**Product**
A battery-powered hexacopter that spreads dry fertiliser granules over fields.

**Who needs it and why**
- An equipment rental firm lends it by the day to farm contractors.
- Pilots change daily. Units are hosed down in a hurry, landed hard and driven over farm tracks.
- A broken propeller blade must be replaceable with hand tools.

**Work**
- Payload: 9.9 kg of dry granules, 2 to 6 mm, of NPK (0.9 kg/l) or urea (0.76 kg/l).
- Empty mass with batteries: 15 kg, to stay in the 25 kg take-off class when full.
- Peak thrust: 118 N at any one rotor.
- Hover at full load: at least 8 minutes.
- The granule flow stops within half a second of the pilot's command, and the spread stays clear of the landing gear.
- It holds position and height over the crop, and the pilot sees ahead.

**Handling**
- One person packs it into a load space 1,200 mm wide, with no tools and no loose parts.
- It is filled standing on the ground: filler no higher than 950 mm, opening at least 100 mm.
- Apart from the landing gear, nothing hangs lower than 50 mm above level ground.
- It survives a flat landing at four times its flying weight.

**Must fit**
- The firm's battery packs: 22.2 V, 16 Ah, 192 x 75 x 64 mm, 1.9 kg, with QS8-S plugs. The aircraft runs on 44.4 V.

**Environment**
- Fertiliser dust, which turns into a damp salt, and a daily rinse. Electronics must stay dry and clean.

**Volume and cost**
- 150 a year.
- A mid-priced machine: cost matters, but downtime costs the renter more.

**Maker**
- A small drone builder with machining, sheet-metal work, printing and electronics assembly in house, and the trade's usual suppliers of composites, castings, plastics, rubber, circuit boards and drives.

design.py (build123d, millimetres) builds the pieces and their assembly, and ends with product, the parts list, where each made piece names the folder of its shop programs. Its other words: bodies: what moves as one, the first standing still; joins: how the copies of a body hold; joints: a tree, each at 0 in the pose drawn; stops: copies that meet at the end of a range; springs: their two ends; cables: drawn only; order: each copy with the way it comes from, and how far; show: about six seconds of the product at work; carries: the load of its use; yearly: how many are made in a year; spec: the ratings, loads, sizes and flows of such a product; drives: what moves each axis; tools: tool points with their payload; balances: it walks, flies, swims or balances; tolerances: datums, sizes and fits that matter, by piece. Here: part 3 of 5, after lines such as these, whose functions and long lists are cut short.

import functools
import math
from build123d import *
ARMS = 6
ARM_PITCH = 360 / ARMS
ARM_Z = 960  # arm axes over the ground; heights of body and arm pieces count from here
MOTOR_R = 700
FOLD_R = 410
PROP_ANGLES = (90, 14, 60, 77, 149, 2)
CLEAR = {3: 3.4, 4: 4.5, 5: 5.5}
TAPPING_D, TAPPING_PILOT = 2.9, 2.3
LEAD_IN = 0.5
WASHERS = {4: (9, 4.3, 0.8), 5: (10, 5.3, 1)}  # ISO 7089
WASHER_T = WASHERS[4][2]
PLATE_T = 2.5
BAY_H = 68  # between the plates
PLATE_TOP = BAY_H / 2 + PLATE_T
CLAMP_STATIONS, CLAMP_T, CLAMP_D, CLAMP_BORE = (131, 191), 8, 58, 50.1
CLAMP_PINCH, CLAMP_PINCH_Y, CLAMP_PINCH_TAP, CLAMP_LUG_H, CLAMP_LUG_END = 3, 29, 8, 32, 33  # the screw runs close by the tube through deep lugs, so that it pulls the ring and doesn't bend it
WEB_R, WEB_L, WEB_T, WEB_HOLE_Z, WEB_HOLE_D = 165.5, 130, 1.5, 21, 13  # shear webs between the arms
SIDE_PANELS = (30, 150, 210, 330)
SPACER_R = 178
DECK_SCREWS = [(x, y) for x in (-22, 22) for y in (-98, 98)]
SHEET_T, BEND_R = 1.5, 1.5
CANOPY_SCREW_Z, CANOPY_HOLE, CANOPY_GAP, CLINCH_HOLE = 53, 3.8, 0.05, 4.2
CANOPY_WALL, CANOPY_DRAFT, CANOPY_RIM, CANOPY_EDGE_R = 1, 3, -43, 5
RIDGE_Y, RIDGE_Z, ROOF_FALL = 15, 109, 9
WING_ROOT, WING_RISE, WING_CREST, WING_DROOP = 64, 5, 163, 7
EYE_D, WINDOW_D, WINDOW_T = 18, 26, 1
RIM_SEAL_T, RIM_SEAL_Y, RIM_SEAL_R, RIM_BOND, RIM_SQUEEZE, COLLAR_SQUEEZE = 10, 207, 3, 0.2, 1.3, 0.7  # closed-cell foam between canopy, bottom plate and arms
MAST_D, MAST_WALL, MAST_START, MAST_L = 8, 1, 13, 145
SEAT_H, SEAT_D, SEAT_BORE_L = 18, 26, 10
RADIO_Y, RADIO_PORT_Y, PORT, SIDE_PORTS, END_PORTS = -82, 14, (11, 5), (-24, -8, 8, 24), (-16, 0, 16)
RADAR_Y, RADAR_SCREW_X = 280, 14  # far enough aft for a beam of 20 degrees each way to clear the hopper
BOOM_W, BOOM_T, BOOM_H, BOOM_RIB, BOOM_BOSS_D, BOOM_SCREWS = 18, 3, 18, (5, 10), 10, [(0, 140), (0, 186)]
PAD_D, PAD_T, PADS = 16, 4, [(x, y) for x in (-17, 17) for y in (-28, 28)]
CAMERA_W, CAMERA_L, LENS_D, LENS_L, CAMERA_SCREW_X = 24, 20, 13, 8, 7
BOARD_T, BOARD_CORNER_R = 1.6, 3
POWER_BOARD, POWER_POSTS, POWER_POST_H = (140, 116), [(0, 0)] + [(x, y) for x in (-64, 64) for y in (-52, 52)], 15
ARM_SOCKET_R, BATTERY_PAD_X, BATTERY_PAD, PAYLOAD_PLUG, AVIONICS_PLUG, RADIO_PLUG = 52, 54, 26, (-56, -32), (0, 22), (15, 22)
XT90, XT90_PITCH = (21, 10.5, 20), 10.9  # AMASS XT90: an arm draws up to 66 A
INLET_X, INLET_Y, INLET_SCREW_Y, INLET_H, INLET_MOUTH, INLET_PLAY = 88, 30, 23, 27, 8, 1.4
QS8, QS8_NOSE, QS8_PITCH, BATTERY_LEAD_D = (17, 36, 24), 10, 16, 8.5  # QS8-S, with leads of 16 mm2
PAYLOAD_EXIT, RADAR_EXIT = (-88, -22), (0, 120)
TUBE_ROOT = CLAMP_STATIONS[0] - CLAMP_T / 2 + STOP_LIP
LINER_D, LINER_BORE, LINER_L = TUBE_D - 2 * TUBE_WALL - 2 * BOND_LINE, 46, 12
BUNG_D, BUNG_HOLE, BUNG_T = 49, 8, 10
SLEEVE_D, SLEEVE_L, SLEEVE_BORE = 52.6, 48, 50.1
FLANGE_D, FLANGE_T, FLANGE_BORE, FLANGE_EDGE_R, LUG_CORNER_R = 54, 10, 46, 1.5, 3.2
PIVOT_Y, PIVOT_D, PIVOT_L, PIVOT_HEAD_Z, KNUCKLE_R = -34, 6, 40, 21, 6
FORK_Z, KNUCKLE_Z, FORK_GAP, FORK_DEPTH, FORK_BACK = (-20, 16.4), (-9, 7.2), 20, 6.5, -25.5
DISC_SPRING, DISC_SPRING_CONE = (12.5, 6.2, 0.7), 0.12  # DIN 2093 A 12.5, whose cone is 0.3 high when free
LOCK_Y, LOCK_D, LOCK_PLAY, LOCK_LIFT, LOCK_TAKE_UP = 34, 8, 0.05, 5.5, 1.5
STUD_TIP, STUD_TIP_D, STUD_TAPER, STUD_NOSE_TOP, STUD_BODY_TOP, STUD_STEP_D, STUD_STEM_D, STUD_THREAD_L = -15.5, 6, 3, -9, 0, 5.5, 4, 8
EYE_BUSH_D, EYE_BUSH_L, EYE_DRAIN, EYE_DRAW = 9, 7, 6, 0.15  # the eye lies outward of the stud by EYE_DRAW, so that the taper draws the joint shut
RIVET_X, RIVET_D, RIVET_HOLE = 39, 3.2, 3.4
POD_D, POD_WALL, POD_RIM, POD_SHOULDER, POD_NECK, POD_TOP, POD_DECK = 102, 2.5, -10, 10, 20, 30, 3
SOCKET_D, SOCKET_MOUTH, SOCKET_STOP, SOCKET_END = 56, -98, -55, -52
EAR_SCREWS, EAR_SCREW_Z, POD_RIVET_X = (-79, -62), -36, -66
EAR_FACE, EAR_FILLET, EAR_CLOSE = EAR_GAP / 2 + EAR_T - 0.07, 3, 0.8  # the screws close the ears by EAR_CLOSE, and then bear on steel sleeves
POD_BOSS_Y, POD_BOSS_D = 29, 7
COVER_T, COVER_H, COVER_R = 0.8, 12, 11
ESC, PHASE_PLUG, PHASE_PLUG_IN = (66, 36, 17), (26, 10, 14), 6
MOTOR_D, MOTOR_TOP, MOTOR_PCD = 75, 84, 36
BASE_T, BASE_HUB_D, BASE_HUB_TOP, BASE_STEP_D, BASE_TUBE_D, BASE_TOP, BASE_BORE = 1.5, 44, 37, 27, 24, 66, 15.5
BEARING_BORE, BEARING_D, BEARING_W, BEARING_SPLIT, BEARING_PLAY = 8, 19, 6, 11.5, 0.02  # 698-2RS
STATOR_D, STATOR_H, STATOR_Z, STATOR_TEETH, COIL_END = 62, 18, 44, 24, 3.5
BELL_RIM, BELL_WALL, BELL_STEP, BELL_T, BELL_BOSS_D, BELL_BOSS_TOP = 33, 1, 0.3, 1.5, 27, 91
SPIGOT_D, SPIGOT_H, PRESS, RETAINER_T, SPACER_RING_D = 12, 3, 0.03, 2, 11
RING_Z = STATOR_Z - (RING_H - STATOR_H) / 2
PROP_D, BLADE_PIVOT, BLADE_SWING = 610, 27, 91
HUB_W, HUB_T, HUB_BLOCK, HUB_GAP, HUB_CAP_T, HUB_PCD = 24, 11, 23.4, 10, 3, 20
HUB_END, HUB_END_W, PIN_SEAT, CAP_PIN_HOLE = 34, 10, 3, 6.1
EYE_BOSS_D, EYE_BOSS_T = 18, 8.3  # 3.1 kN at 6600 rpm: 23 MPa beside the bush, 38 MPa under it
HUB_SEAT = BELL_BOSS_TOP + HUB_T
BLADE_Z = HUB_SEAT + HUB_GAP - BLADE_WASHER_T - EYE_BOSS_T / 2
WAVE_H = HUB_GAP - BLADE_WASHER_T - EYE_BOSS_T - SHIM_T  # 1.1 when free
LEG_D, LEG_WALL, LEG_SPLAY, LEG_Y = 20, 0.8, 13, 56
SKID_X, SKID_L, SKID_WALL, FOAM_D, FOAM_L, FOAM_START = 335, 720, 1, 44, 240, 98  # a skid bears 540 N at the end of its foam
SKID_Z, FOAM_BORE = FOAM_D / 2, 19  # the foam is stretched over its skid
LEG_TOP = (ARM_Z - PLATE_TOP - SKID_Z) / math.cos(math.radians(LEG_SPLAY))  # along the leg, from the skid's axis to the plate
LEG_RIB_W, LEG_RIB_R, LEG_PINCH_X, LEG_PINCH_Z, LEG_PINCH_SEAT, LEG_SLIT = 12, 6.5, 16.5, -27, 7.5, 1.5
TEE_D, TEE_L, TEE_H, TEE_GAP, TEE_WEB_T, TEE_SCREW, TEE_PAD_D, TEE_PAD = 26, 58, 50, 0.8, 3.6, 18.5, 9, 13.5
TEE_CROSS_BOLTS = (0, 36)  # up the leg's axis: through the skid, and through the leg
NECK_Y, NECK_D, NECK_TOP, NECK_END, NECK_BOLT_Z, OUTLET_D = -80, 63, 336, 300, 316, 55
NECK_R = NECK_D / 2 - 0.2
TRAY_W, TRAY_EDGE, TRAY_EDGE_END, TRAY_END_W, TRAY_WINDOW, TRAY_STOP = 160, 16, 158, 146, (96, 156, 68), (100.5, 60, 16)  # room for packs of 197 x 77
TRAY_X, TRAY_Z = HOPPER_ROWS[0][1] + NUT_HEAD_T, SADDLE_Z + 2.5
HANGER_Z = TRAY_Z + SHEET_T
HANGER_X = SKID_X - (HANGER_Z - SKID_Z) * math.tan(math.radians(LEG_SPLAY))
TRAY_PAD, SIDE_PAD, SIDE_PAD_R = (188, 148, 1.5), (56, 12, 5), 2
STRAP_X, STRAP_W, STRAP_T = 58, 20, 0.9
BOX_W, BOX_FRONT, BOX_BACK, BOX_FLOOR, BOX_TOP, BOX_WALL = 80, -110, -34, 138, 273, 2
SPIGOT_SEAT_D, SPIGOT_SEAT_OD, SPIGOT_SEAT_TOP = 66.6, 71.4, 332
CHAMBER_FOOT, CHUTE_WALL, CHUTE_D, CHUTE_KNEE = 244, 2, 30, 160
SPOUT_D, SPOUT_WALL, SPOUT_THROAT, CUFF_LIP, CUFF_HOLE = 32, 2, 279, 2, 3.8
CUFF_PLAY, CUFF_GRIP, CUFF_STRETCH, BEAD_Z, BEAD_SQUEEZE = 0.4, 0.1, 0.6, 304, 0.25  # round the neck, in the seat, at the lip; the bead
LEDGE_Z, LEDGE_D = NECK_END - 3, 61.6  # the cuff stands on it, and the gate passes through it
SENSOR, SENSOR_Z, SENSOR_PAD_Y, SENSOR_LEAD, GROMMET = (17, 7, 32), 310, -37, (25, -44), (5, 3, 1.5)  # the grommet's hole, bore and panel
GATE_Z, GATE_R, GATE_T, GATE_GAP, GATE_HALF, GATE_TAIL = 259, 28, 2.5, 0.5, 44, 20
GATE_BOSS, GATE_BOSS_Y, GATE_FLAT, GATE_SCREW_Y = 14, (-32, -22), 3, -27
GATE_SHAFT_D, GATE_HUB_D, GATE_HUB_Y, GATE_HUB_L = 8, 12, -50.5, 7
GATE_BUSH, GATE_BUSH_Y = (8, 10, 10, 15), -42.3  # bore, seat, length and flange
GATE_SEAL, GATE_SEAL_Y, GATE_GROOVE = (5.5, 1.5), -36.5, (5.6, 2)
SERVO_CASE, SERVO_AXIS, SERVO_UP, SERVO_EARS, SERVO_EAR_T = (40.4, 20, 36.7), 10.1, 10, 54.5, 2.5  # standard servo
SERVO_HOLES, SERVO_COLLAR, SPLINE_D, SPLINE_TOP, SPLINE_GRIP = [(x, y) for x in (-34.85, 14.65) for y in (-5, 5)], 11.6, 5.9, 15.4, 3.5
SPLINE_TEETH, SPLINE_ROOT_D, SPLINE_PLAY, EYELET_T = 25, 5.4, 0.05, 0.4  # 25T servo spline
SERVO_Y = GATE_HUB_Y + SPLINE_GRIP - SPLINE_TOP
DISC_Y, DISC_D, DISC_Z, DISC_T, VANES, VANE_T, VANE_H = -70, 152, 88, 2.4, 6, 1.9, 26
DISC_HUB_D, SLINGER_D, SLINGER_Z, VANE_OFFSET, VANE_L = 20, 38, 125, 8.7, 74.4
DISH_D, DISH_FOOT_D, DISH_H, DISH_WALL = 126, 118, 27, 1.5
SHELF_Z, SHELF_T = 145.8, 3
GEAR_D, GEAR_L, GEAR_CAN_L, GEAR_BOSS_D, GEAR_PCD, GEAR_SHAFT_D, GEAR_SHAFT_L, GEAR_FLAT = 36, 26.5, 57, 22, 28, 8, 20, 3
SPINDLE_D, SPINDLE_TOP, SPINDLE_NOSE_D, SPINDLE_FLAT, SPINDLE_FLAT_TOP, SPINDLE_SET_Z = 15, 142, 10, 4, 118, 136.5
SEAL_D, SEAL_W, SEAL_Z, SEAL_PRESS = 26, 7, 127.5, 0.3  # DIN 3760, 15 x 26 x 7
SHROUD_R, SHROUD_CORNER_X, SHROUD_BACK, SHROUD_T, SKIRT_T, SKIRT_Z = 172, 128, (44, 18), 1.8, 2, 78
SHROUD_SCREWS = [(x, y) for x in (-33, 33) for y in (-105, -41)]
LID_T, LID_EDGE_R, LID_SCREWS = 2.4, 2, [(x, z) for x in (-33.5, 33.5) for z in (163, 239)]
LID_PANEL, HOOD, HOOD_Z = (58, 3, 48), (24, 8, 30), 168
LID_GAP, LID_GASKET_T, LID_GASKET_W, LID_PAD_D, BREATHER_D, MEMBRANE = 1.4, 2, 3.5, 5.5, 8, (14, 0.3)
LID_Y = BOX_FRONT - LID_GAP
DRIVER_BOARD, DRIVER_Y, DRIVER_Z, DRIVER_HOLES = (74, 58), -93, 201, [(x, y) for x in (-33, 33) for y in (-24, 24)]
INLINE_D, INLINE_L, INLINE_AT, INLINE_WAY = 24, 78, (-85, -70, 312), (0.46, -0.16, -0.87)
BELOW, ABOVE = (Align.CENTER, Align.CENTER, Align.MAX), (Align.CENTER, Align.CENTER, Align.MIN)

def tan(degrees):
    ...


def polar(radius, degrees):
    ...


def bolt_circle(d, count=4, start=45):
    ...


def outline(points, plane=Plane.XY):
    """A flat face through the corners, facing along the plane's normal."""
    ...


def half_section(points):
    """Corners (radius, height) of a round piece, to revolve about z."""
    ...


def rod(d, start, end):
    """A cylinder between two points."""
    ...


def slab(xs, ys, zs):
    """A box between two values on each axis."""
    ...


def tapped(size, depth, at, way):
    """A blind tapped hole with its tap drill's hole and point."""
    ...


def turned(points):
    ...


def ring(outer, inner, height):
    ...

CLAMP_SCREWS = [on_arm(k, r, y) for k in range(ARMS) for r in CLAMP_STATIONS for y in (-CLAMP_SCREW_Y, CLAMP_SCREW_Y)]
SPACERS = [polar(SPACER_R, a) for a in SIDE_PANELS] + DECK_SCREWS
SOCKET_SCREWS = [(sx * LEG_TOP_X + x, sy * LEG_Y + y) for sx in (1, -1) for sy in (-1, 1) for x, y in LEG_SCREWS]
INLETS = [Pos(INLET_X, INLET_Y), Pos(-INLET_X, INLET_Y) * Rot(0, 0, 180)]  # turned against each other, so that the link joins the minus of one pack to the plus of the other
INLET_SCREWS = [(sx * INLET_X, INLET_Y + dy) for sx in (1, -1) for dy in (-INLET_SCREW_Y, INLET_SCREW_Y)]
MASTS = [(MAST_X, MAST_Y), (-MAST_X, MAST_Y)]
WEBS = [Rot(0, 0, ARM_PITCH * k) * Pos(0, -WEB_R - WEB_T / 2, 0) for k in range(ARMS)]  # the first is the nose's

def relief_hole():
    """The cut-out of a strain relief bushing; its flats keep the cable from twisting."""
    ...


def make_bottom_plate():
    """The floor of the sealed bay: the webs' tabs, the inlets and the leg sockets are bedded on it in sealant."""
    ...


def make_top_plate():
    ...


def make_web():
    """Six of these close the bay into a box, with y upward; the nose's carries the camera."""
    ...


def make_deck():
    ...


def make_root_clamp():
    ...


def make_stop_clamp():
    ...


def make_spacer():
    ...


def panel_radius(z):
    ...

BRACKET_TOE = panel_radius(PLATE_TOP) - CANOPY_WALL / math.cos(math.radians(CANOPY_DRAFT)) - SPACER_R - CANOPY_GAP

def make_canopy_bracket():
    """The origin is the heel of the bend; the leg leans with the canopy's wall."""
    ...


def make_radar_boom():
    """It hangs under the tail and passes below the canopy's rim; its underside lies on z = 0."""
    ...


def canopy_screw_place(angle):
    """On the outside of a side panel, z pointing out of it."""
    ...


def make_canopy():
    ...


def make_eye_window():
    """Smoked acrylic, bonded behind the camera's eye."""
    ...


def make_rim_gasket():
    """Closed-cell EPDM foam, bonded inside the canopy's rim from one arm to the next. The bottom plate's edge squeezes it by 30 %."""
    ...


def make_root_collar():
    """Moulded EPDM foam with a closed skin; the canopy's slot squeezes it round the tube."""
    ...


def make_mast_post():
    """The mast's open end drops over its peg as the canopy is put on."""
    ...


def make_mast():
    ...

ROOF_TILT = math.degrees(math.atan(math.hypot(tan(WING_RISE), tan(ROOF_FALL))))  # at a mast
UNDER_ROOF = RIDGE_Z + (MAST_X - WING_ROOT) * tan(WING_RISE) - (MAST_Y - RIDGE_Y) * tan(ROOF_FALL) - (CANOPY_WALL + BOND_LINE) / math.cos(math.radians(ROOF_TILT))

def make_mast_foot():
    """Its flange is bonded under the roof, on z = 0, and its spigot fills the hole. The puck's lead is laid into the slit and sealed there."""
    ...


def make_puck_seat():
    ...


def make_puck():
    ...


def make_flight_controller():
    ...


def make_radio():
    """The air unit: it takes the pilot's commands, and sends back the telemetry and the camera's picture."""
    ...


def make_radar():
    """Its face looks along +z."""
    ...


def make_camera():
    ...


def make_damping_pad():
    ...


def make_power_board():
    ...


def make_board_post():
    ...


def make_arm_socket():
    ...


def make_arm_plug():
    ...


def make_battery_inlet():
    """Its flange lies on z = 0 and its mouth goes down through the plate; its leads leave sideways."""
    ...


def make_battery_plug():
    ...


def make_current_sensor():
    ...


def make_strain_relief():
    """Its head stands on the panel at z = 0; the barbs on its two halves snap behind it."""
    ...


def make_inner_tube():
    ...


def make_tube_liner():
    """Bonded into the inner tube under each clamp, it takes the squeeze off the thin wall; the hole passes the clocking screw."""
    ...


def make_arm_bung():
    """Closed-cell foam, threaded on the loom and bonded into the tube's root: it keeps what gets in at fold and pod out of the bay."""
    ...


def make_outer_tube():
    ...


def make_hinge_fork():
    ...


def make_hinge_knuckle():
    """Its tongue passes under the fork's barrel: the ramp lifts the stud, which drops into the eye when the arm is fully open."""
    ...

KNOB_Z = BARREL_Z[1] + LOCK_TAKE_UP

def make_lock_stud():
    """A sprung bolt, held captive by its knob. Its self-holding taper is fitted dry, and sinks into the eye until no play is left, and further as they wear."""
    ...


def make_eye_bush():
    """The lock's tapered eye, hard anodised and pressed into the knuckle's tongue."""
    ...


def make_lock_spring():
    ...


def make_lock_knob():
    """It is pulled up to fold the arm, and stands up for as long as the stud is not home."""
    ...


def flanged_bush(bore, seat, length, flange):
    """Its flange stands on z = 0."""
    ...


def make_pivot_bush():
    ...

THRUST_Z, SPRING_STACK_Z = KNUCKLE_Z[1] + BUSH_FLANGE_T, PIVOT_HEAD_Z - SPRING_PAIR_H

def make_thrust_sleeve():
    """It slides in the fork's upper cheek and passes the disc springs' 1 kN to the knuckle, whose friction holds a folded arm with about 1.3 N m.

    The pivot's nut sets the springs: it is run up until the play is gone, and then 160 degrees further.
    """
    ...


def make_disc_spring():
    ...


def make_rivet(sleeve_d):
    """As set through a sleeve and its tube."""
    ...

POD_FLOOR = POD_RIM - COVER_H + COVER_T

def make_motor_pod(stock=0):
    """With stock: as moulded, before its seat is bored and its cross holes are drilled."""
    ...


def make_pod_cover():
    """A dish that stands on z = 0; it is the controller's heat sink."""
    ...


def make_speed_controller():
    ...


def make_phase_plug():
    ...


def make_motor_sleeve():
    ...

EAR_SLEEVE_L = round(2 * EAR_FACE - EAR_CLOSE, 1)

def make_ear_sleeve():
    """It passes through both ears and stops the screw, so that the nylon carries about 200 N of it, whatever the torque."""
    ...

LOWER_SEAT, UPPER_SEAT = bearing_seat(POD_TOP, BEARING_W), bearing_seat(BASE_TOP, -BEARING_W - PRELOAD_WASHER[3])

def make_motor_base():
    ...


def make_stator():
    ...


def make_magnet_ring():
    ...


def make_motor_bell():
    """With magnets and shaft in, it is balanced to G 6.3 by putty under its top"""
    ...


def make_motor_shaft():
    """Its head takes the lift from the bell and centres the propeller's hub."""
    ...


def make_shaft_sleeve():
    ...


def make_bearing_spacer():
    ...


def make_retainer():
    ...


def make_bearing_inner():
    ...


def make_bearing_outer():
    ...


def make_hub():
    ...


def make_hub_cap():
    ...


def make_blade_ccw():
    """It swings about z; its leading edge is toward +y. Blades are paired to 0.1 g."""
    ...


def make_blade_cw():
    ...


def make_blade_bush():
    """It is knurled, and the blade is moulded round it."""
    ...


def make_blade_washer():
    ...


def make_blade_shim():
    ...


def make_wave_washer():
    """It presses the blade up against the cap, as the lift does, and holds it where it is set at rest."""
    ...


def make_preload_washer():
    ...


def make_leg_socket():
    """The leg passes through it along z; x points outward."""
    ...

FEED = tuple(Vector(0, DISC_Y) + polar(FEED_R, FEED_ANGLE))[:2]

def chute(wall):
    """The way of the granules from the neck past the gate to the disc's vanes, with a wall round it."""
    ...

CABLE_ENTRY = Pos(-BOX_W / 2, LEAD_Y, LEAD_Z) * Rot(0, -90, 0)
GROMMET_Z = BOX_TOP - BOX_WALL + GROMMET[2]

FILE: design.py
def make_spreader_housing():
    """The box is shut below by the disc motor's shelf."""
    half, inner, roof, back = BOX_W / 2, BOX_W / 2 - BOX_WALL, BOX_TOP - BOX_WALL, BOX_BACK - BOX_WALL
    seat, rim, ears = SPIGOT_SEAT_D / 2, SPIGOT_SEAT_OD / 2, SERVO_Y + SERVO_EAR_T
    with BuildPart() as housing:
        add(slab((-half, half), (BOX_FRONT, BOX_BACK), (BOX_FLOOR, BOX_TOP)))
        fillet(housing.edges().filter_by(Axis.Y).group_by(Axis.Z)[-1], BOX_WALL + 1)
        add(slab((-inner, inner), (BOX_FRONT, back), (SHELF_Z, roof)), mode=Mode.SUBTRACT)
        add(slab((-inner, inner), (BOX_FRONT + BOX_WALL, back), (BOX_FLOOR, SHELF_Z - SHELF_T)), mode=Mode.SUBTRACT)
        for s in (1, -1):  # bosses for shroud, lid and board
            add(slab((s * 29, s * inner), (BOX_FRONT, BOX_FRONT + 10), (BOX_FLOOR, 168)))
            add(slab((s * 29, s * inner), (back - 10, back), (BOX_FLOOR, SHELF_Z + 3)))
            add(slab((s * 29, s * inner), (BOX_FRONT, BOX_FRONT + 10), (234, 244)))
            for _, dz in DRIVER_HOLES[:2]:
                add(slab((s * 29, s * inner), (DRIVER_Y, DRIVER_Y + 11), (DRIVER_Z + dz - 4, DRIVER_Z + dz + 4)))
        add([rod(LID_PAD_D, (x, LID_Y, z), (x, BOX_FRONT, z)) for x, z in LID_SCREWS])  # they set the gasket's squeeze
        for xs in ((-inner, SERVO_AXIS - SERVO_CASE[0] - 0.4), (SERVO_AXIS + 0.4, 19)):  # the servo's posts
            add(slab(xs, (ears, ears + 12), (GATE_Z - 8, roof)))
        add(chute(CHUTE_WALL))
        add(slab((-8.5, 8.5), (GATE_BUSH_Y, 3 - seat), (GATE_Z - 8.5, BOX_TOP)))  # the gate's bearing
        add(slab((-14, 14), (SENSOR_PAD_Y, 6 - seat), (BOX_TOP - 1, SPIGOT_SEAT_TOP)))
        add(chute(0), mode=Mode.SUBTRACT)
        revolve(half_section([(LEDGE_D / 2, LEDGE_Z), (seat + 1, LEDGE_Z), (seat + 1, LEDGE_Z - 6), (LEDGE_D / 2, LEDGE_Z - 1.5)]), Axis.Z)
        revolve(half_section([(0, SPIGOT_SEAT_TOP - 1), (seat, SPIGOT_SEAT_TOP - 1), (seat + 0.6, SPIGOT_SEAT_TOP), (0, SPIGOT_SEAT_TOP)]), Axis.Z, mode=Mode.SUBTRACT)
        holes = [
            rod(GATE_BUSH[1], (0, GATE_BUSH_Y, GATE_Z), (0, 3 - seat, GATE_Z)),
            rod(CLEAR[4], (-rim - 1, 0, NECK_BOLT_Z), (rim + 1, 0, NECK_BOLT_Z)),
            rod(GEAR_BOSS_D + 0.4, (0, DISC_Y, SHELF_Z), (0, DISC_Y, SHELF_Z - SHELF_T)),
            rod(GROMMET[0], (*SENSOR_LEAD, roof), (*SENSOR_LEAD, BOX_TOP)),
            rod(2 * GROMMET[0], (*SENSOR_LEAD, GROMMET_Z), (*SENSOR_LEAD, BOX_TOP)),
            *[rod(CLEAR[3], (x, DISC_Y + y, SHELF_Z), (x, DISC_Y + y, SHELF_Z - SHELF_T)) for x, y in bolt_circle(GEAR_PCD)],
            *[rod(TAPPING_PILOT, (x, y, BOX_FLOOR), (x, y, BOX_FLOOR + 9)) for x, y in SHROUD_SCREWS],
            *[rod(TAPPING_PILOT, (x, LID_Y, z), (x, LID_Y + 9, z)) for x, z in LID_SCREWS],
            *[rod(TAPPING_PILOT, (x, DRIVER_Y, DRIVER_Z + z), (x, DRIVER_Y + 11, DRIVER_Z + z)) for x, z in DRIVER_HOLES],
            *[rod(TAPPING_PILOT, (x, ears, GATE_Z + z), (x, ears + 12, GATE_Z + z)) for x, z in SERVO_HOLES],
        ]
        add(holes, mode=Mode.SUBTRACT)
        extrude(CABLE_ENTRY * relief_hole(), -BOX_WALL, mode=Mode.SUBTRACT)
    return housing.part


def on_gate(radius):
    """Where the spout ends, just short of the gate's bowl."""
    return radius, round(GATE_Z - math.sqrt((GATE_R - GATE_GAP)**2 - radius**2), 1)

CUFF_IN, CUFF_OUT, CUFF_TOP = NECK_R + CUFF_PLAY, SPIGOT_SEAT_D / 2 + CUFF_GRIP, SPIGOT_SEAT_TOP + CUFF_LIP
CUFF_MOUTH = [(CUFF_IN + 0.4, CUFF_TOP), (NECK_R - CUFF_STRETCH, CUFF_TOP - 1.4), (CUFF_IN, SPIGOT_SEAT_TOP - 0.5)]
CUFF_BEAD = [(CUFF_IN, BEAD_Z + 2), (NECK_R - BEAD_SQUEEZE, BEAD_Z + 0.3), (NECK_R - BEAD_SQUEEZE, BEAD_Z - 0.3), (CUFF_IN, BEAD_Z - 2)]
SPOUT_INSIDE = [*CUFF_MOUTH, *CUFF_BEAD, (CUFF_IN, NECK_END - 0.5), (OUTLET_D / 2 + 1, NECK_END - 0.5), (SPOUT_D / 2 + 0.4, SPOUT_THROAT), on_gate(SPOUT_D / 2)]
SPOUT_OUTSIDE = [on_gate(SPOUT_D / 2 + SPOUT_WALL), (SPOUT_D / 2 + SPOUT_WALL + 0.4, SPOUT_THROAT - 0.5), (OUTLET_D / 2 + 2, LEDGE_Z), (CUFF_OUT - 0.6, LEDGE_Z), (CUFF_OUT, LEDGE_Z + 2),
                 (CUFF_OUT, SPIGOT_SEAT_TOP), (SPIGOT_SEAT_OD / 2, SPIGOT_SEAT_TOP), (SPIGOT_SEAT_OD / 2, CUFF_TOP - 0.5)]


def make_spout():
    """Its cuff touches the hopper's neck only with a lip and one bead, and slides on with about 60 N; its mouth gives way to a granule that the gate catches."""
    with BuildPart() as spout:
        revolve(half_section([*SPOUT_INSIDE, *SPOUT_OUTSIDE]), Axis.Z)
        add(rod(CUFF_HOLE, (-SPIGOT_SEAT_OD, 0, NECK_BOLT_Z), (SPIGOT_SEAT_OD, 0, NECK_BOLT_Z)), mode=Mode.SUBTRACT)
    return spout.part


def make_lid_gasket():
    """Closed-cell foam, with y upward from the box's floor."""
    height, sill = BOX_TOP - BOX_FLOOR, SHELF_Z - BOX_FLOOR
    with BuildPart() as gasket:
        with BuildSketch():
            with Locations((0, (sill + height - LID_GASKET_W) / 2)):
                RectangleRounded(BOX_W, height - sill + LID_GASKET_W, BOX_WALL + 1)
                RectangleRounded(BOX_W - 2 * LID_GASKET_W, height - sill - LID_GASKET_W, 1, mode=Mode.SUBTRACT)
        extrude(amount=LID_GASKET_T)
    return gasket.part


def make_spreader_lid():
    face = LID_Y - LID_T
    with BuildPart() as lid:
        add(slab((-BOX_W / 2, BOX_W / 2), (face, LID_Y), (BOX_FLOOR + 0.4, BOX_TOP)))
        fillet(lid.edges().filter_by(Axis.Y).group_by(Axis.Z)[-1], BOX_WALL + 1)
        fillet(lid.faces().sort_by(Axis.Y)[0].edges(), LID_EDGE_R)
        with BuildSketch(Plane.XZ.offset(-face)):  # raised panel
            with Locations((0, BOX_FLOOR + 3 + LID_PANEL[2] / 2)):
                RectangleRounded(LID_PANEL[0], LID_PANEL[2], 5)
        extrude(amount=LID_PANEL[1], taper=20)
        with BuildSketch(Plane.XZ.offset(-face)):  # hood of the breather
            with Locations((0, HOOD_Z)):
                RectangleRounded(HOOD[0], HOOD[2], 3)
        extrude(amount=HOOD[1], taper=5)
        add(slab((-5, 5), (face - HOOD[1] + 1.8, face - LID_PANEL[1]), (HOOD_Z - HOOD[2], HOOD_Z + BREATHER_D)), mode=Mode.SUBTRACT)
        add(rod(BREATHER_D, (0, face - LID_PANEL[1], HOOD_Z), (0, LID_Y, HOOD_Z)), mode=Mode.SUBTRACT)
        for x, z in LID_SCREWS:
            add(rod(CLEAR[3], (x, face - 1, z), (x, LID_Y, z)), mode=Mode.SUBTRACT)
    return lid.part


def make_vent_membrane():
    with BuildPart() as membrane:
        Cylinder(MEMBRANE[0] / 2, MEMBRANE[1], align=ABOVE)
    return membrane.part


def make_grommet():
    """The panel's outer face lies on z = 0."""
    hole, bore, panel = GROMMET
    lip, rim = 1.5, hole / 2 + 1.5
    return turned([(bore / 2, lip), (rim - 0.5, lip), (rim, 0), (hole / 2, 0), (hole / 2, -panel), (rim, -panel), (rim - 0.5, -panel - lip), (bore / 2, -panel - lip)])


def make_shroud():
    """A fan-shaped roof over the disc, with skirts that keep the granules off the legs."""
    corner_y, (back_x, back_y) = -math.sqrt(SHROUD_R**2 - SHROUD_CORNER_X**2), SHROUD_BACK
    edge = [(SHROUD_CORNER_X, corner_y), (back_x, back_y), (-back_x, back_y), (-SHROUD_CORNER_X, corner_y)]
    flank = (Vector(edge[1]) - Vector(edge[0])).normalized()
    step = SKIRT_T / flank.Y
    inner = [(SHROUD_CORNER_X - step, corner_y), (back_x - step - SKIRT_T * flank.X / flank.Y, back_y - SKIRT_T)]
    with BuildPart() as shroud:
        with BuildSketch(Plane.XY.offset(BOX_FLOOR)):
            with BuildLine():
                Polyline(*edge)
                ThreePointArc(edge[-1], (0, -SHROUD_R), edge[0])
            make_face()
        extrude(amount=SHROUD_T, dir=(0, 0, -1))
        extrude(outline([*edge, *[(-x, y) for x, y in inner], *inner[::-1]], Plane.XY.offset(SKIRT_Z)), BOX_FLOOR - SHROUD_T - SKIRT_Z)
        add(rod(SEAL_D + 6, (0, DISC_Y, SEAL_Z - 0.5), (0, DISC_Y, BOX_FLOOR)))
        add(rod(SEAL_D, (0, DISC_Y, SEAL_Z - 0.5), (0, DISC_Y, SEAL_Z + SEAL_W)), mode=Mode.SUBTRACT)
        for x, y, d in ((0, DISC_Y, SPINDLE_D + 3), (*FEED, CHUTE_D + 1), *[(x, y, CLEAR[3]) for x, y in SHROUD_SCREWS]):
            add(rod(d, (x, y, SEAL_Z), (x, y, BOX_FLOOR)), mode=Mode.SUBTRACT)
    return shroud.part


def make_disc():
    """It turns anticlockwise; fed beside the hub, its straight vanes throw a fan straight ahead between the skirts. The hub flares into a slinger that keeps dust off the seal."""
    hub, slinger, top = DISC_HUB_D / 2, SLINGER_D / 2, SLINGER_Z - DISC_Z
    with BuildPart() as disc:
        revolve(half_section([(0, 0), (DISC_D / 2, 0), (DISC_D / 2, DISC_T), (hub, DISC_T), (hub, top - slinger + hub - 3), (slinger, top - 2), (slinger, top), (0, top)]), Axis.Z)
        with BuildSketch():
            with Locations(*[Rot(0, 0, 360 * k / VANES) * Pos(VANE_L / 2, -VANE_OFFSET) for k in range(VANES)]):
                SlotCenterToCenter(VANE_L, VANE_T)
        extrude(amount=VANE_H)
        with BuildSketch():
            Circle(SPINDLE_NOSE_D / 2 + 0.15)
            with Locations((SPINDLE_FLAT + 0.15, 0)):
                Rectangle(5, 12, align=(Align.MIN, Align.CENTER), mode=Mode.SUBTRACT)
        extrude(amount=top, mode=Mode.SUBTRACT)
        with Locations((0, 0, top)):
            Hole(SPINDLE_NOSE_D / 2 + 0.15, SLINGER_Z - SPINDLE_FLAT_TOP + 1)
    return disc.part


DISH_SEAT = 6


def make_dish():
    """It turns with the disc and keeps the crop off its screw; its rim lies on z = 0."""
    r, foot, bore = DISH_D / 2, DISH_FOOT_D / 2, CLEAR[5] / 2
    return turned([(bore, 0), (9, 0), (9, DISH_WALL - DISH_H), (foot - 6.5, DISH_WALL - DISH_H), (foot - DISH_WALL, 6.5 - DISH_H), (r - DISH_WALL, 0), (r, 0),
                   (foot, 6 - DISH_H), (foot - 6, -DISH_H), (6, -DISH_H), (6, -DISH_SEAT), (bore, -DISH_SEAT)])


SPINDLE_END, SPINDLE_BORE_END, SPINDLE_TAP = DISC_Z + 0.5, SHELF_Z - GEAR_SHAFT_L - 0.6, 13
SPINDLE_SIDE = [(SPINDLE_NOSE_D / 2 - LEAD_IN, SPINDLE_END), (SPINDLE_NOSE_D / 2, SPINDLE_END + LEAD_IN), (SPINDLE_NOSE_D / 2, SLINGER_Z), (SPINDLE_D / 2 - 0.7, SLINGER_Z),
                (SPINDLE_D / 2, SLINGER_Z + 2), (SPINDLE_D / 2, SPINDLE_TOP - LEAD_IN), (SPINDLE_D / 2 - LEAD_IN, SPINDLE_TOP)]


def make_spindle():
    with BuildPart() as spindle:
        revolve(half_section([(0, SPINDLE_END), *SPINDLE_SIDE, (GEAR_SHAFT_D / 2, SPINDLE_TOP), (GEAR_SHAFT_D / 2, SPINDLE_BORE_END), (0, SPINDLE_BORE_END)]), Axis.Z)
        add(slab((SPINDLE_FLAT, 10), (-10, 10), (SPINDLE_END, SPINDLE_FLAT_TOP)), mode=Mode.SUBTRACT)
        add(tapped(5, SPINDLE_TAP, (0, 0, SPINDLE_END), (0, 0, 1)), mode=Mode.SUBTRACT)
        add(rod(3, (0, 0, SPINDLE_SET_Z), (10, 0, SPINDLE_SET_Z)), mode=Mode.SUBTRACT)
    return spindle.part


GATE_SHAFT_L, GATE_FLAT_Z, GATE_SCREW_Z, GATE_SEAL_Z = (y - GATE_HUB_Y for y in (GATE_BOSS_Y[1], GATE_BOSS_Y[0], GATE_SCREW_Y, GATE_SEAL_Y))
GATE_JOURNAL_R, GATE_BORE_L = (GATE_SHAFT_D - 0.02) / 2, SPLINE_GRIP + 1.5
GATE_SHAFT_SIDE = [(GATE_HUB_D / 2, 0), (GATE_HUB_D / 2, GATE_HUB_L), (GATE_JOURNAL_R, GATE_HUB_L), (GATE_JOURNAL_R, GATE_SHAFT_L - LEAD_IN), (GATE_JOURNAL_R - LEAD_IN, GATE_SHAFT_L)]


def spline(play=0):
    """The corners of the servo's spline."""
    return [polar(((SPLINE_D, SPLINE_ROOT_D)[k % 2] + play) / 2, 180 * k / SPLINE_TEETH) for k in range(2 * SPLINE_TEETH)]


def make_gate_shaft():
    """Along z from its splined hub; the flat faces -y."""
    with BuildPart() as shaft:
        revolve(half_section([(0, 0), *GATE_SHAFT_SIDE, (0, GATE_SHAFT_L)]), Axis.Z)
        with Locations((0, 0, GATE_SEAL_Z - GATE_GROOVE[1] / 2)):
            add(ring(GATE_HUB_D, *GATE_GROOVE), mode=Mode.SUBTRACT)
        add(slab((-10, 10), (-10, -GATE_FLAT), (GATE_FLAT_Z, GATE_SHAFT_L)), mode=Mode.SUBTRACT)
        add(rod(3, (0, -10, GATE_SCREW_Z), (0, 10, GATE_SCREW_Z)), mode=Mode.SUBTRACT)
        extrude(outline(spline(SPLINE_PLAY)), GATE_BORE_L, mode=Mode.SUBTRACT)
    return shaft.part


def make_gate_bush():
    return flanged_bush(*GATE_BUSH)


def make_gate_seal():
    with BuildPart() as seal:
        Torus(sum(GATE_SEAL) / 2, GATE_SEAL[1] / 2)
    return seal.part


def make_gate():
    """A sector of a bowl that swings about y under the spout, and uncovers it from one side."""
    outer, (back, front) = GATE_R + GATE_T, GATE_BOSS_Y
    with BuildPart() as gate:
        with BuildSketch(Plane.YZ.rotated((0, -GATE_HALF, 0))):
            Circle(GATE_R)
            with Locations((front, 0)):
                Rectangle(2 * outer, 2 * outer, align=(Align.MIN, Align.CENTER), mode=Mode.INTERSECT)
            hollow = faces()[0]
            Circle(outer)
            add(hollow, mode=Mode.SUBTRACT)
            with Locations((GATE_TAIL, -GATE_SHAFT_D / 2)):
                Rectangle(2 * outer, outer, align=(Align.MAX, Align.MAX), mode=Mode.INTERSECT)
            fillet(vertices().group_by(Axis.X)[-1], 0.8)
        revolve(axis=Axis.Y, revolution_arc=2 * GATE_HALF)
        with BuildSketch(Plane.XZ.offset(-front)):
            RectangleRounded(GATE_BOSS, GATE_BOSS, 3.5)
        extrude(amount=front - back)
        with BuildSketch(Plane.XZ.offset(-front)):
            Circle(GATE_SHAFT_D / 2 + 0.1)
            with Locations((0, GATE_FLAT + 0.1)):
                Rectangle(GATE_SHAFT_D, GATE_SHAFT_D, align=(Align.CENTER, Align.MIN), mode=Mode.SUBTRACT)
        extrude(amount=front - back, mode=Mode.SUBTRACT)
        add(rod(CLEAR[3], (0, GATE_SCREW_Y, 0), (0, GATE_SCREW_Y, GATE_BOSS)), mode=Mode.SUBTRACT)
    return gate.part


def make_servo_case():
    middle = SERVO_AXIS - SERVO_CASE[0] / 2
    with BuildPart() as case:
        with Locations((middle, 0, SERVO_UP)):
            Box(*SERVO_CASE, align=BELOW)
        fillet(case.edges().filter_by(Axis.Z), 1)
        with BuildSketch():
            with Locations((middle, 0)):
                RectangleRounded(SERVO_EARS, SERVO_CASE[1], 1.6)
            with Locations(*SERVO_HOLES):
                Circle(2.2, mode=Mode.SUBTRACT)
        extrude(amount=SERVO_EAR_T)
        Cylinder(6.5, SERVO_COLLAR, align=ABOVE)
        with Locations((0, 0, SERVO_COLLAR)):
            Hole(SPLINE_D / 2 + 0.05, 2)
    return case.part


def make_servo_output():
    with BuildPart() as output:
        add(rod(SPLINE_D, (0, 0, SERVO_COLLAR - 2), (0, 0, SERVO_COLLAR)))
        extrude(outline(spline(), Plane.XY.offset(SERVO_COLLAR)), SPLINE_TOP - SERVO_COLLAR)
    return output.part


def make_servo_eyelet():
    """It centres a screw in the servo's ear; its flange stands on z = 0."""
    return turned([(1.55, EYELET_T), (3.1, EYELET_T), (3.1, 0), (2.1, 0), (2.1, 0.2 - SERVO_EAR_T), (1.55, 0.2 - SERVO_EAR_T)])


def make_gear_motor():
    """Its front face lies on z = 0 and its shaft points up."""
    end = -GEAR_L - GEAR_CAN_L
    with BuildPart() as motor:
        revolve(half_section([(GEAR_SHAFT_D / 2 + 0.05, 2.5), (GEAR_BOSS_D / 2, 2.5), (GEAR_BOSS_D / 2, 0), (GEAR_D / 2, 0), (GEAR_D / 2, -GEAR_L), (GEAR_D / 2 - 0.4, -GEAR_L), (GEAR_D / 2 - 0.1, -GEAR_L - 1),
                              (GEAR_D / 2 - 0.1, end + 1), (GEAR_D / 2 - 1, end), (5.7, end), (5.7, end - 2), (0, end - 2), (0, -7), (GEAR_SHAFT_D / 2 + 0.05, -7)]), Axis.Z)
        with Locations(*bolt_circle(GEAR_PCD)):
            Cylinder(3 / 2, 7, align=BELOW, mode=Mode.SUBTRACT)
        with Locations((12, 0, end), (-12, 0, end)):  # terminals
            Box(0.5, 3.2, 6, align=BELOW)
    return motor.part


def make_gear_motor_shaft():
    with BuildPart() as shaft:
        add(rod(GEAR_SHAFT_D, (0, 0, -7), (0, 0, GEAR_SHAFT_L)))
        chamfer(shaft.edges().group_by(Axis.Z)[-1], 0.4)
        add(slab((GEAR_FLAT, 10), (-10, 10), (GEAR_SHAFT_L - 15, GEAR_SHAFT_L)), mode=Mode.SUBTRACT)
    return shaft.part


def make_seal():
    """The air side lies on z = 0."""
    r, rim = SPINDLE_D / 2, (SEAL_D + SEAL_PRESS) / 2
    return turned([(rim - 0.4, 0), (rim, 0.7), (rim, SEAL_W - 0.7), (rim - 0.4, SEAL_W), (rim - 1.5, SEAL_W), (rim - 1.5, 2), (r + 2.1, 2), (r + 2.5, 6.2), (r + 1.6, 6.6), (r, 5), (r + 1.4, 2), (r + 1.5, 0)])


def make_level_switch():
    """A capacitive switch that senses the granules through the neck; its back lies on y = 0."""
    with BuildPart() as switch:
        with BuildSketch(Plane.XZ):
            RectangleRounded(SENSOR[0], SENSOR[2], 6)
        extrude(amount=SENSOR[1])
        with BuildSketch(Plane.XZ.offset(SENSOR[1])):
            with Locations((0, 6)):
                SlotOverall(SENSOR[2], SENSOR[0] - 7, rotation=90)
        extrude(amount=-3, mode=Mode.SUBTRACT)
    return switch.part


def make_inline_connector():
    r, end = INLINE_D / 2, INLINE_L / 2
    return turned([(3, -end), (4.5, -end), (r - 1, 10 - end), (r - 1, -6), (r, -6), (r, 6), (r - 1, 6), (r - 1, end - 10), (4.5, end), (3, end)])


# ================================================================ standard fasteners
def screw(head, d, length, key):
    """Head corners (radius, height) from its rim to its top, on a shank that points to -z."""
    tip, top = 0.12 * d, head[-1][1]
    with BuildPart() as part:
        revolve(half_section([(0, -length), (d / 2 - tip, -length), (d / 2, tip - length), (d / 2, 0), *head, (0, top)]), Axis.Z)
        with BuildSketch(Plane.XY.offset(top)):
            RegularPolygon(key / 2, 6, major_radius=False)
        extrude(amount=-0.55 * top, mode=Mode.SUBTRACT)
    return part.part


def make_cap_screw(d, length):
    r = {3: 5.5, 4: 7}[d] / 2
    return screw([(r, 0), (r, 0.9 * d), (r - 0.1 * d, d)], d, length, {3: 2.5, 4: 3}[d])


def make_button_screw(d, length):
    r, top = 0.95 * d, 0.55 * d
    return screw([(r, 0), (r, 0.15 * top), (0.8 * r, 0.6 * top), (0.42 * r, top)], d, length, {3: 2, 4: 2.5, 5: 3}[d])


def make_tapping_screw(length):
    r = TAPPING_D / 2
    with BuildPart() as part:
        revolve(half_section([(0, -length), (0.3, -length), (r, 2.3 - length), (r, 0), (2.75, 0), (2.75, 1.4), (1.8, 2.4), (0, 2.4)]), Axis.Z)
        with Locations((0, 0, 2.4)):
            Box(3, 0.7, 2.4, mode=Mode.SUBTRACT)
            Box(0.7, 3, 2.4, mode=Mode.SUBTRACT)
    return part.part


def make_set_screw(d, length):
    with BuildPart() as part:
        revolve(half_section([(0, -length), (0.38 * d, -length), (d / 2, 0.12 * d - length), (d / 2, 0), (0, 0)]), Axis.Z)
        with BuildSketch():
            RegularPolygon(d / 4, 6, major_radius=False)
        extrude(amount=-length / 2, mode=Mode.SUBTRACT)
    return part.part


def make_shoulder_screw(length):
    """ISO 7379, 6 with M5; the shoulder's end lies on z = 0."""
    r = PIVOT_D / 2 - 0.01
    with BuildPart() as part:
        revolve(half_section([(0, -9.5), (2, -9.5), (2.5, -9), (2.5, -2.4), (1.93, -2.4), (1.93, 0), (r, 0), (r, length), (5, length), (5, length + 4.1), (4.6, length + 4.5), (0, length + 4.5)]), Axis.Z)
        with BuildSketch(Plane.XY.offset(length + 4.5)):
            RegularPolygon(1.5, 6, major_radius=False)
        extrude(amount=-2.4, mode=Mode.SUBTRACT)
    return part.part


def make_washer(d):
    return ring(*WASHERS[d])


def make_clinch_nut():
    return turned([(1.5, 1.5), (3.15, 1.5), (3.15, 0), (CLINCH_HOLE / 2, 0), (CLINCH_HOLE / 2, -0.9), (1.5, -0.9)])


def make_lock_nut(d):
    flats, hexagon, height = {4: (7, 3.2, 5), 5: (8, 4.7, 6.2)}[d]
    with BuildPart() as nut:
        with BuildSketch():
            RegularPolygon(flats / 2, 6, major_radius=False)
        extrude(amount=hexagon)
        Cone(0.48 * flats, 0.42 * flats, height, align=ABOVE)
        Hole(d / 2)
    return nut.part


# ================================================================ places
EACH_ARM = range(ARMS)
FLIP = Rot(180, 0, 0)
TO_X, TO_Y = Rot(0, 90, 0), Rot(-90, 0, 0)  # turn z that way
BODY = Pos(0, 0, ARM_Z)
UNDER, FLOOR, ROOF = BODY * Pos(0, 0, -PLATE_TOP), BODY * Pos(0, 0, -BAY_H / 2), BODY * Pos(0, 0, PLATE_TOP)
DECK = ROOF * Pos(0, 0, PLATE_T)
BOARD = FLOOR * Pos(0, 0, POWER_POST_H + BOARD_T)
ARM = [BODY * Rot(0, 0, ARM_PITCH * k) for k in EACH_ARM]
STOP_CLAMP, CLAMP = ([arm * Pos(r, 0, 0) for arm in ARM] for r in CLAMP_STATIONS)
LINER_STARTS = (TUBE_ROOT, CLAMP_STATIONS[1] - LINER_L / 2)
JOINT = [arm * Pos(FOLD_R, 0, 0) for arm in ARM]
PIVOT, LOCK = ([joint * Pos(0, y, 0) for joint in JOINT] for y in (PIVOT_Y, LOCK_Y))
POD = [arm * Pos(MOTOR_R, 0, 0) for arm in ARM]
PROP = [pod * Rot(0, 0, PROP_ANGLES[k] - ARM_PITCH * k) for k, pod in enumerate(POD)]
BLADE = [prop * Rot(0, 0, turn) * Pos(BLADE_PIVOT, 0, 0) for prop in PROP for turn in (0, 180)]
SOCKET = [BOARD * Rot(0, 0, ARM_PITCH * k) * Pos(ARM_SOCKET_R, 0, 0) * Rot(0, 0, 90) for k in EACH_ARM]
INLET = [FLOOR * at for at in INLETS]
MAST = [ROOF * Pos(*at) for at in MASTS]
MAST_FOOT = [BODY * Pos(x, y, UNDER_ROOF) * Rot(0, 0, math.degrees(math.atan2(tan(ROOF_FALL), -math.copysign(tan(WING_RISE), x)))) for x, y in MASTS]
PUCK_Z = MAST_START + MAST_L - SEAT_BORE_L + SEAT_H
BOOM = UNDER * Pos(0, 0, -BOOM_H)
CAMERA = BODY * Pos(0, -WEB_R - WEB_T, 0) * Rot(90, 0, 0)
EYE = BODY * Pos(0, -panel_radius(0), 0) * Rot(90 - CANOPY_DRAFT, 0, 0)
FEET = [(sx, sy) for sx in (1, -1) for sy in (-1, 1)]
LEG = [Pos(sx * SKID_X, sy * LEG_Y, SKID_Z) * Rot(0, 0, 90 - 90 * sx) * Rot(0, -LEG_SPLAY, 0) for sx, sy in FEET]
TEE = [leg * Plane.YZ.location for leg in LEG]
SKID_END = [Pos(sx * SKID_X, 0, SKID_Z) * Rot(-90 * sy, 0, 0) for sx, sy in FEET]
HANGER = [Pos(sx * HANGER_X, sy * LEG_Y, HANGER_Z) * Rot(0, 0, 90 - 90 * sx) for sx, sy in FEET]
SPREADER = Pos(0, NECK_Y, 0)
SPINDLE = SPREADER * Pos(0, DISC_Y, 0) * Rot(0, 0, -90)
GEAR_MOTOR = SPINDLE * Pos(0, 0, SHELF_Z) * FLIP
SERVO = SPREADER * Pos(0, SERVO_Y, GATE_Z) * TO_Y
GATE_SHAFT = SPREADER * Pos(0, GATE_HUB_Y, GATE_Z) * TO_Y
DRIVER = SPREADER * Pos(0, DRIVER_Y, DRIVER_Z) * Rot(90, 0, 0)
INLINE = Plane(INLINE_AT, z_dir=INLINE_WAY).location
SIDES = [Rot(turn, 0, 0) for turn in (90, -90)]
PIVOT_NUT = [at * Pos(0, 0, FORK_Z[0]) * FLIP for at in PIVOT]
EAR = [at * Pos(x, 0, EAR_SCREW_Z) * TO_Y for at in POD for x in EAR_SCREWS]
TRAY_WALLS = [(0, TRAY_STOP[0], 0), (180, TRAY_STOP[0], 0), *[(turn, TRAY_W / 2, x) for turn in (90, 270) for x in (-STRAP_X, STRAP_X)]]  # the way out, how far, and where along the wall a pad lies
SIDE_PADS = [Pos(0, 0, TRAY_Z + TRAY_EDGE - SIDE_PAD[1] / 2) * Rot(0, 0, turn) * Pos(out - SIDE_PAD[2], along) * Plane.YZ.location for turn, out, along in TRAY_WALLS]
TEE_FACE = TEE_GAP / 2 + TEE_WEB_T
ON_WASHER = Pos(0, 0, WASHER_T)


def both_ends(places, half):
    """Where the heads and the nuts of bolts along z bear, by turns."""
    return [at * turn * Pos(0, 0, half) for at in places for turn in (Rot(0, 0, 0), FLIP)]


POD_PINCH = both_ends(EAR, EAR_FACE)
TEE_BOLT = both_ends([at * Pos(x, TEE_SCREW, 0) for at in TEE for x in (TEE_SCREW, -TEE_SCREW)], TEE_FACE)
SKID_BOLT = both_ends([at * Pos(0, y) for at in TEE for y in TEE_CROSS_BOLTS], TEE_PAD)
NECK_BOLT = both_ends([SPREADER * Pos(0, 0, NECK_BOLT_Z) * TO_X], SPIGOT_SEAT_OD / 2)  # a cross pin: its nut is only run up to the washer
MOTOR_SCREW = [at * Pos(x, y, POD_TOP - POD_DECK) * FLIP for at in POD for x, y in bolt_circle(MOTOR_PCD)]

if __name__ == "__main__":
    make = functools.cache(lambda function, *sizes: function(*sizes))
    assembly = Compound(children=[
        UNDER * make_bottom_plate(),  # Bottom plate-1
        ROOF * Pos(0, 0, -PLATE_T) * make_top_plate(),  # Top plate-1
        ROOF * make_deck(),  # Deck-1
        *[at * Pos(-CLAMP_T / 2, 0, 0) * Plane.YZ.location * make(make_root_clamp) for at in CLAMP],  # Root clamp
        *[at * Pos(-CLAMP_T / 2, 0, 0) * Plane.YZ.location * make(make_stop_clamp) for at in STOP_CLAMP],  # Stop clamp
        *[BODY * at * Rot(90, 0, 0) * Pos(0, 0, -WEB_T / 2) * make(make_web) for at in WEBS],  # Web
        *[UNDER * Pos(*at) * FLIP * make(make_button_screw, 4, 10) for at in CLAMP_SCREWS],  # Lower clamp screw
        *[ROOF * Pos(*at) * make(make_button_screw, 4, 10) for at in CLAMP_SCREWS],  # Upper clamp screw
        *[at * Pos(0, CLAMP_PINCH_Y, CLAMP_LUG_H / 2) * make(make_cap_screw, CLAMP_PINCH, 25) for pair in zip(STOP_CLAMP, CLAMP) for at in pair],  # Root pinch screw
        *[at * Pos(0, 0, CLAMP_D / 2) * make(make_button_screw, 3, 6) for at in CLAMP],  # Clocking screw
        *[FLOOR * Pos(*at) * make(make_spacer) for at in SPACERS],  # Spacer
        *[UNDER * Pos(*at) * FLIP * make(make_button_screw, 3, 10) for at in SPACERS],  # Lower spacer screw
        *[ROOF * Pos(*at, SHEET_T) * make(make_button_screw, 3, 10) for at in SPACERS[:4]],  # Bracket screw
        *[DECK * Pos(*at) * make(make_button_screw, 3, 12) for at in DECK_SCREWS],  # Deck screw
        *[ROOF * Rot(0, 0, angle) * Pos(SPACER_R + BRACKET_TOE, 0, 0) * make(make_canopy_bracket) for angle in SIDE_PANELS],  # Canopy bracket
        *[BODY * canopy_screw_place(angle) * Pos(0, 0, -CANOPY_WALL - CANOPY_GAP - SHEET_T) * FLIP * make(make_clinch_nut) for angle in SIDE_PANELS],  # Clinch nut
        BODY * make_canopy(),  # Canopy-1
        EYE * Pos(0, 0, -CANOPY_WALL - WINDOW_T) * make_eye_window(),  # Eye window-1
        *[BODY * canopy_screw_place(angle) * make(make_button_screw, 3, 5) for angle in SIDE_PANELS],  # Canopy screw
        *[BODY * Rot(0, 0, ARM_PITCH * k) * Pos(0, RIM_SEAL_Y, (PLATE_T - RIM_SEAL_T) / 2 - PLATE_TOP) * make(make_rim_gasket) for k in range(ARMS)],  # Rim gasket
        *[at * make(make_root_collar) for at in ARM],  # Root collar
        *[at * make(make_mast_post) for at in MAST],  # Mast post
        *[at * Pos(0, 0, -PLATE_T) * FLIP * make(make_button_screw, 4, 10) for at in MAST],  # Post screw
        *[at * Pos(0, 0, MAST_START) * make(make_mast) for at in MAST],  # Mast
        *[at * Rot(0, ROOF_TILT, 0) * make(make_mast_foot) for at in MAST_FOOT],  # Mast foot
        *[at * Pos(0, 0, PUCK_Z - SEAT_H) * make(make_puck_seat) for at in MAST],  # Puck seat
        *[at * Pos(0, 0, PUCK_Z) * make(make_puck) for at in MAST],  # GNSS puck
        *[DECK * Pos(*at) * make(make_damping_pad) for at in PADS],  # Damping pad
        DECK * Pos(0, 0, PAD_T) * make_flight_controller(),  # Flight controller-1
        DECK * Pos(0, RADIO_Y, 0) * make_radio(),  # Radio-1
        BOOM * make_radar_boom(),  # Radar boom-1
        *[FLOOR * Pos(*at) * make(make_tapping_screw, 9.5) for at in BOOM_SCREWS],  # Boom screw
        BOOM * Pos(0, RADAR_Y, 0) * Rot(0, 0, 90) * FLIP * make_radar(),  # Terrain radar-1
        *[BOOM * Pos(0, RADAR_Y + y, BOOM_T) * make(make_button_screw, 3, 8) for y in (-RADAR_SCREW_X, RADAR_SCREW_X)],  # Radar screw
        CAMERA * make_camera(),  # Camera-1
        *[CAMERA * Pos(x, 0, -WEB_T) * FLIP * make(make_button_screw, 3, 6) for x in (-CAMERA_SCREW_X, CAMERA_SCREW_X)],  # Camera screw
        *[FLOOR * Pos(*at) * make(make_board_post) for at in POWER_POSTS],  # Board post
        *[UNDER * Pos(*at) * FLIP * make(make_button_screw, 3, 8) for at in POWER_POSTS],  # Lower board screw
        BOARD * Pos(0, 0, -BOARD_T) * make_power_board(),  # Power board-1
        *[BOARD * Pos(*at) * make(make_button_screw, 3, 8) for at in POWER_POSTS],  # Upper board screw
        *[at * make(make_arm_socket) for at in SOCKET],  # Arm socket
        *[at * Pos(0, 0, XT90[2] / 2) * make(make_arm_plug) for at in SOCKET],  # Arm plug
        *[at * make(make_battery_inlet) for at in INLET],  # Battery inlet
        *[UNDER * Pos(*at) * FLIP * make(make_button_screw, 3, 6) for at in INLET_SCREWS],  # Inlet screw
        *[at * Pos(0, 0, -INLET_MOUTH) * make(make_battery_plug) for at in INLET],  # Battery plug

        FLOOR * Pos(0, INLET_Y + QS8_PITCH / 2, 0) * make_current_sensor(),  # Current sensor-1
        *[at * make(make_strain_relief) for at in (UNDER * Pos(*PAYLOAD_EXIT) * FLIP, SPREADER * CABLE_ENTRY, UNDER * Pos(*RADAR_EXIT) * FLIP)],  # Strain relief
        *[at * Pos(TUBE_ROOT, 0, 0) * make(make_inner_tube) for at in ARM],  # Inner tube
        *[at * Pos(x, 0, 0) * Plane.YZ.location * make(make_tube_liner) for at in ARM for x in LINER_STARTS],  # Tube liner
        *[at * Pos(TUBE_ROOT + (LINER_L - BUNG_T) / 2, 0, 0) * TO_X * make(make_arm_bung) for at in ARM],  # Arm bung
        *[at * make(make_hinge_fork) for at in JOINT],  # Hinge fork
        *[at * make(make_hinge_knuckle) for at in JOINT],  # Hinge knuckle
        *[at * Pos(-RIVET_X, 0, 0) * side * Pos(0, 0, SLEEVE_D / 2) * make(make_rivet, SLEEVE_D) for at in JOINT for side in SIDES],  # Fork rivet
        *[at * Pos(RIVET_X, 0, 0) * side * Pos(0, 0, SLEEVE_D / 2) * make(make_rivet, SLEEVE_D) for at in JOINT for side in SIDES],  # Knuckle rivet
        *[at * end * make(make_pivot_bush) for at in PIVOT for end in (Pos(0, 0, KNUCKLE_Z[1]), Pos(0, 0, KNUCKLE_Z[0]) * FLIP)],  # Pivot bush
        *[at * Pos(0, 0, THRUST_Z) * make(make_thrust_sleeve) for at in PIVOT],  # Thrust sleeve
        *[at * Pos(0, 0, SPRING_STACK_Z) * turn * Pos(0, 0, n * DISC_SPRING[2]) * make(make_disc_spring) for at in PIVOT for turn, n in ((FLIP, 1), (FLIP, 0), (Rot(), 0), (Rot(), 1))],  # Disc spring
        *[at * Pos(0, 0, PIVOT_HEAD_Z - PIVOT_L) * make(make_shoulder_screw, PIVOT_L) for at in PIVOT],  # Pivot pin
        *[at * make(make_washer, 5) for at in PIVOT_NUT],  # Pivot washer
        *[at * Pos(0, 0, WASHERS[5][2]) * make(make_lock_nut, 5) for at in PIVOT_NUT],  # Pivot nut
        *[at * Pos(EYE_DRAW, 0, 0) * make(make_eye_bush) for at in LOCK],  # Eye bush
        *[at * make(make_lock_stud) for at in LOCK],  # Lock stud
        *[at * Pos(0, 0, STUD_BODY_TOP) * make(make_lock_spring) for at in LOCK],  # Lock spring
        *[at * Pos(0, 0, KNOB_Z) * make(make_lock_knob) for at in LOCK],  # Lock knob
        *[at * Pos(FLANGE_T, 0, 0) * make(make_outer_tube) for at in JOINT],  # Outer tube
        *[at * make(make_motor_pod) for at in POD],  # Motor pod
        *[at * Pos(0, 0, -EAR_SLEEVE_L / 2) * make(make_ear_sleeve) for at in EAR],  # Ear sleeve
        *[at * make(make_washer, 4) for at in POD_PINCH],  # Pod pinch washer
        *[at * ON_WASHER * make(make_cap_screw, 4, 20) for at in POD_PINCH[::2]],  # Pod pinch screw
        *[at * ON_WASHER * make(make_lock_nut, 4) for at in POD_PINCH[1::2]],  # Pod pinch nut
        *[at * Pos(POD_RIVET_X, 0, 0) * side * Pos(0, 0, SOCKET_D / 2) * make(make_rivet, SOCKET_D) for at in POD for side in SIDES],  # Pod rivet
        *[at * Pos(0, 0, POD_RIM - COVER_H) * make(make_pod_cover) for at in POD],  # Pod cover
        *[at * Pos(0, y, POD_RIM - COVER_H) * FLIP * make(make_tapping_screw, 9.5) for at in POD for y in (POD_BOSS_Y, -POD_BOSS_Y)],  # Cover screw
        *[at * Pos(0, 0, POD_FLOOR) * make(make_speed_controller) for at in POD],  # Speed controller
        *[at * Pos(0, 0, POD_FLOOR + ESC[2] - PHASE_PLUG_IN) * make(make_phase_plug) for at in POD],  # Phase plug
        *[at * make(make_motor_base) for at in POD],  # Motor base
        *[at * Pos(0, 0, -POD_DECK) * make(make_motor_sleeve) for at in MOTOR_SCREW],  # Motor sleeve
        *[at * make(make_washer, 4) for at in MOTOR_SCREW],  # Motor washer
        *[at * ON_WASHER * make(make_cap_screw, 4, 10) for at in MOTOR_SCREW],  # Motor screw
        *[at * Pos(0, 0, STATOR_Z) * make(make_stator) for at in POD],  # Stator
        *[at * Pos(0, 0, z) * make(make_bearing_outer) for at in POD for z in (POD_TOP, BASE_TOP - BEARING_W)],  # Bearing outer ring
        *[at * Pos(0, 0, z) * make(make_bearing_inner) for at in PROP for z in (POD_TOP, BASE_TOP - BEARING_W)],  # Bearing inner ring
        *[at * Pos(0, 0, UPPER_SEAT[-1][1]) * make(make_preload_washer) for at in POD],  # Preload washer
        *[at * make(make_motor_bell) for at in PROP],  # Motor bell
        *[at * Pos(0, 0, RING_Z) * make(make_magnet_ring) for at in PROP],  # Magnet ring
        *[at * make(make_motor_shaft) for at in PROP],  # Motor shaft
        *[at * Pos(0, 0, BASE_TOP) * make(make_shaft_sleeve) for at in PROP],  # Shaft sleeve
        *[at * Pos(0, 0, POD_TOP + BEARING_W) * make(make_bearing_spacer) for at in PROP],  # Bearing spacer
        *[at * Pos(0, 0, POD_TOP - RETAINER_T) * make(make_retainer) for at in PROP],  # Retainer
        *[at * Pos(0, 0, POD_TOP - RETAINER_T) * FLIP * make(make_button_screw, 4, 10) for at in PROP],  # Retainer screw
        *[at * Pos(0, 0, BELL_BOSS_TOP) * make(make_hub) for at in PROP],  # Hub
        *[at * Pos(0, 0, HUB_SEAT + HUB_GAP) * make(make_hub_cap) for at in PROP],  # Hub cap
        *[at * Pos(x, y, HUB_SEAT + HUB_GAP + HUB_CAP_T) * make(make_cap_screw, 3, 30) for at in PROP for x, y in bolt_circle(HUB_PCD)],  # Hub screw
        *[at * Pos(0, 0, HUB_SEAT - PIN_SEAT) * make(make_shoulder_screw, 16) for at in BLADE],  # Blade pin
        *[at * Pos(0, 0, HUB_SEAT) * make(make_wave_washer) for at in BLADE],  # Wave washer
        *[at * Pos(0, 0, HUB_SEAT + WAVE_H) * make(make_blade_shim) for at in BLADE],  # Blade shim
        *[at * Pos(0, 0, BLADE_Z + EYE_BOSS_T / 2) * make(make_blade_washer) for at in BLADE],  # Blade washer
        *[at * Pos(0, 0, BLADE_Z - EYE_BOSS_T / 2) * make(make_blade_bush) for at in BLADE],  # Blade bush
        *[at * Pos(0, 0, BLADE_Z) * make_blade_ccw() for n, at in enumerate(BLADE) if n % 4 < 2],  # Blade CCW
        *[at * Pos(0, 0, BLADE_Z) * make(make_blade_cw) for n, at in enumerate(BLADE) if n % 4 > 1],  # Blade CW
        *[at * Pos(0, 0, LEG_TOP) * make(make_leg_socket) for at in LEG],  # Leg socket
        *[FLOOR * Pos(*at) * make(make_button_screw, 4, 10) for at in SOCKET_SCREWS],  # Socket screw
        *[at * Pos(LEG_PINCH_X, LEG_RIB_W / 2, LEG_TOP + LEG_PINCH_Z) * TO_Y * make(make_cap_screw, 4, 12) for at in LEG],  # Leg pinch screw
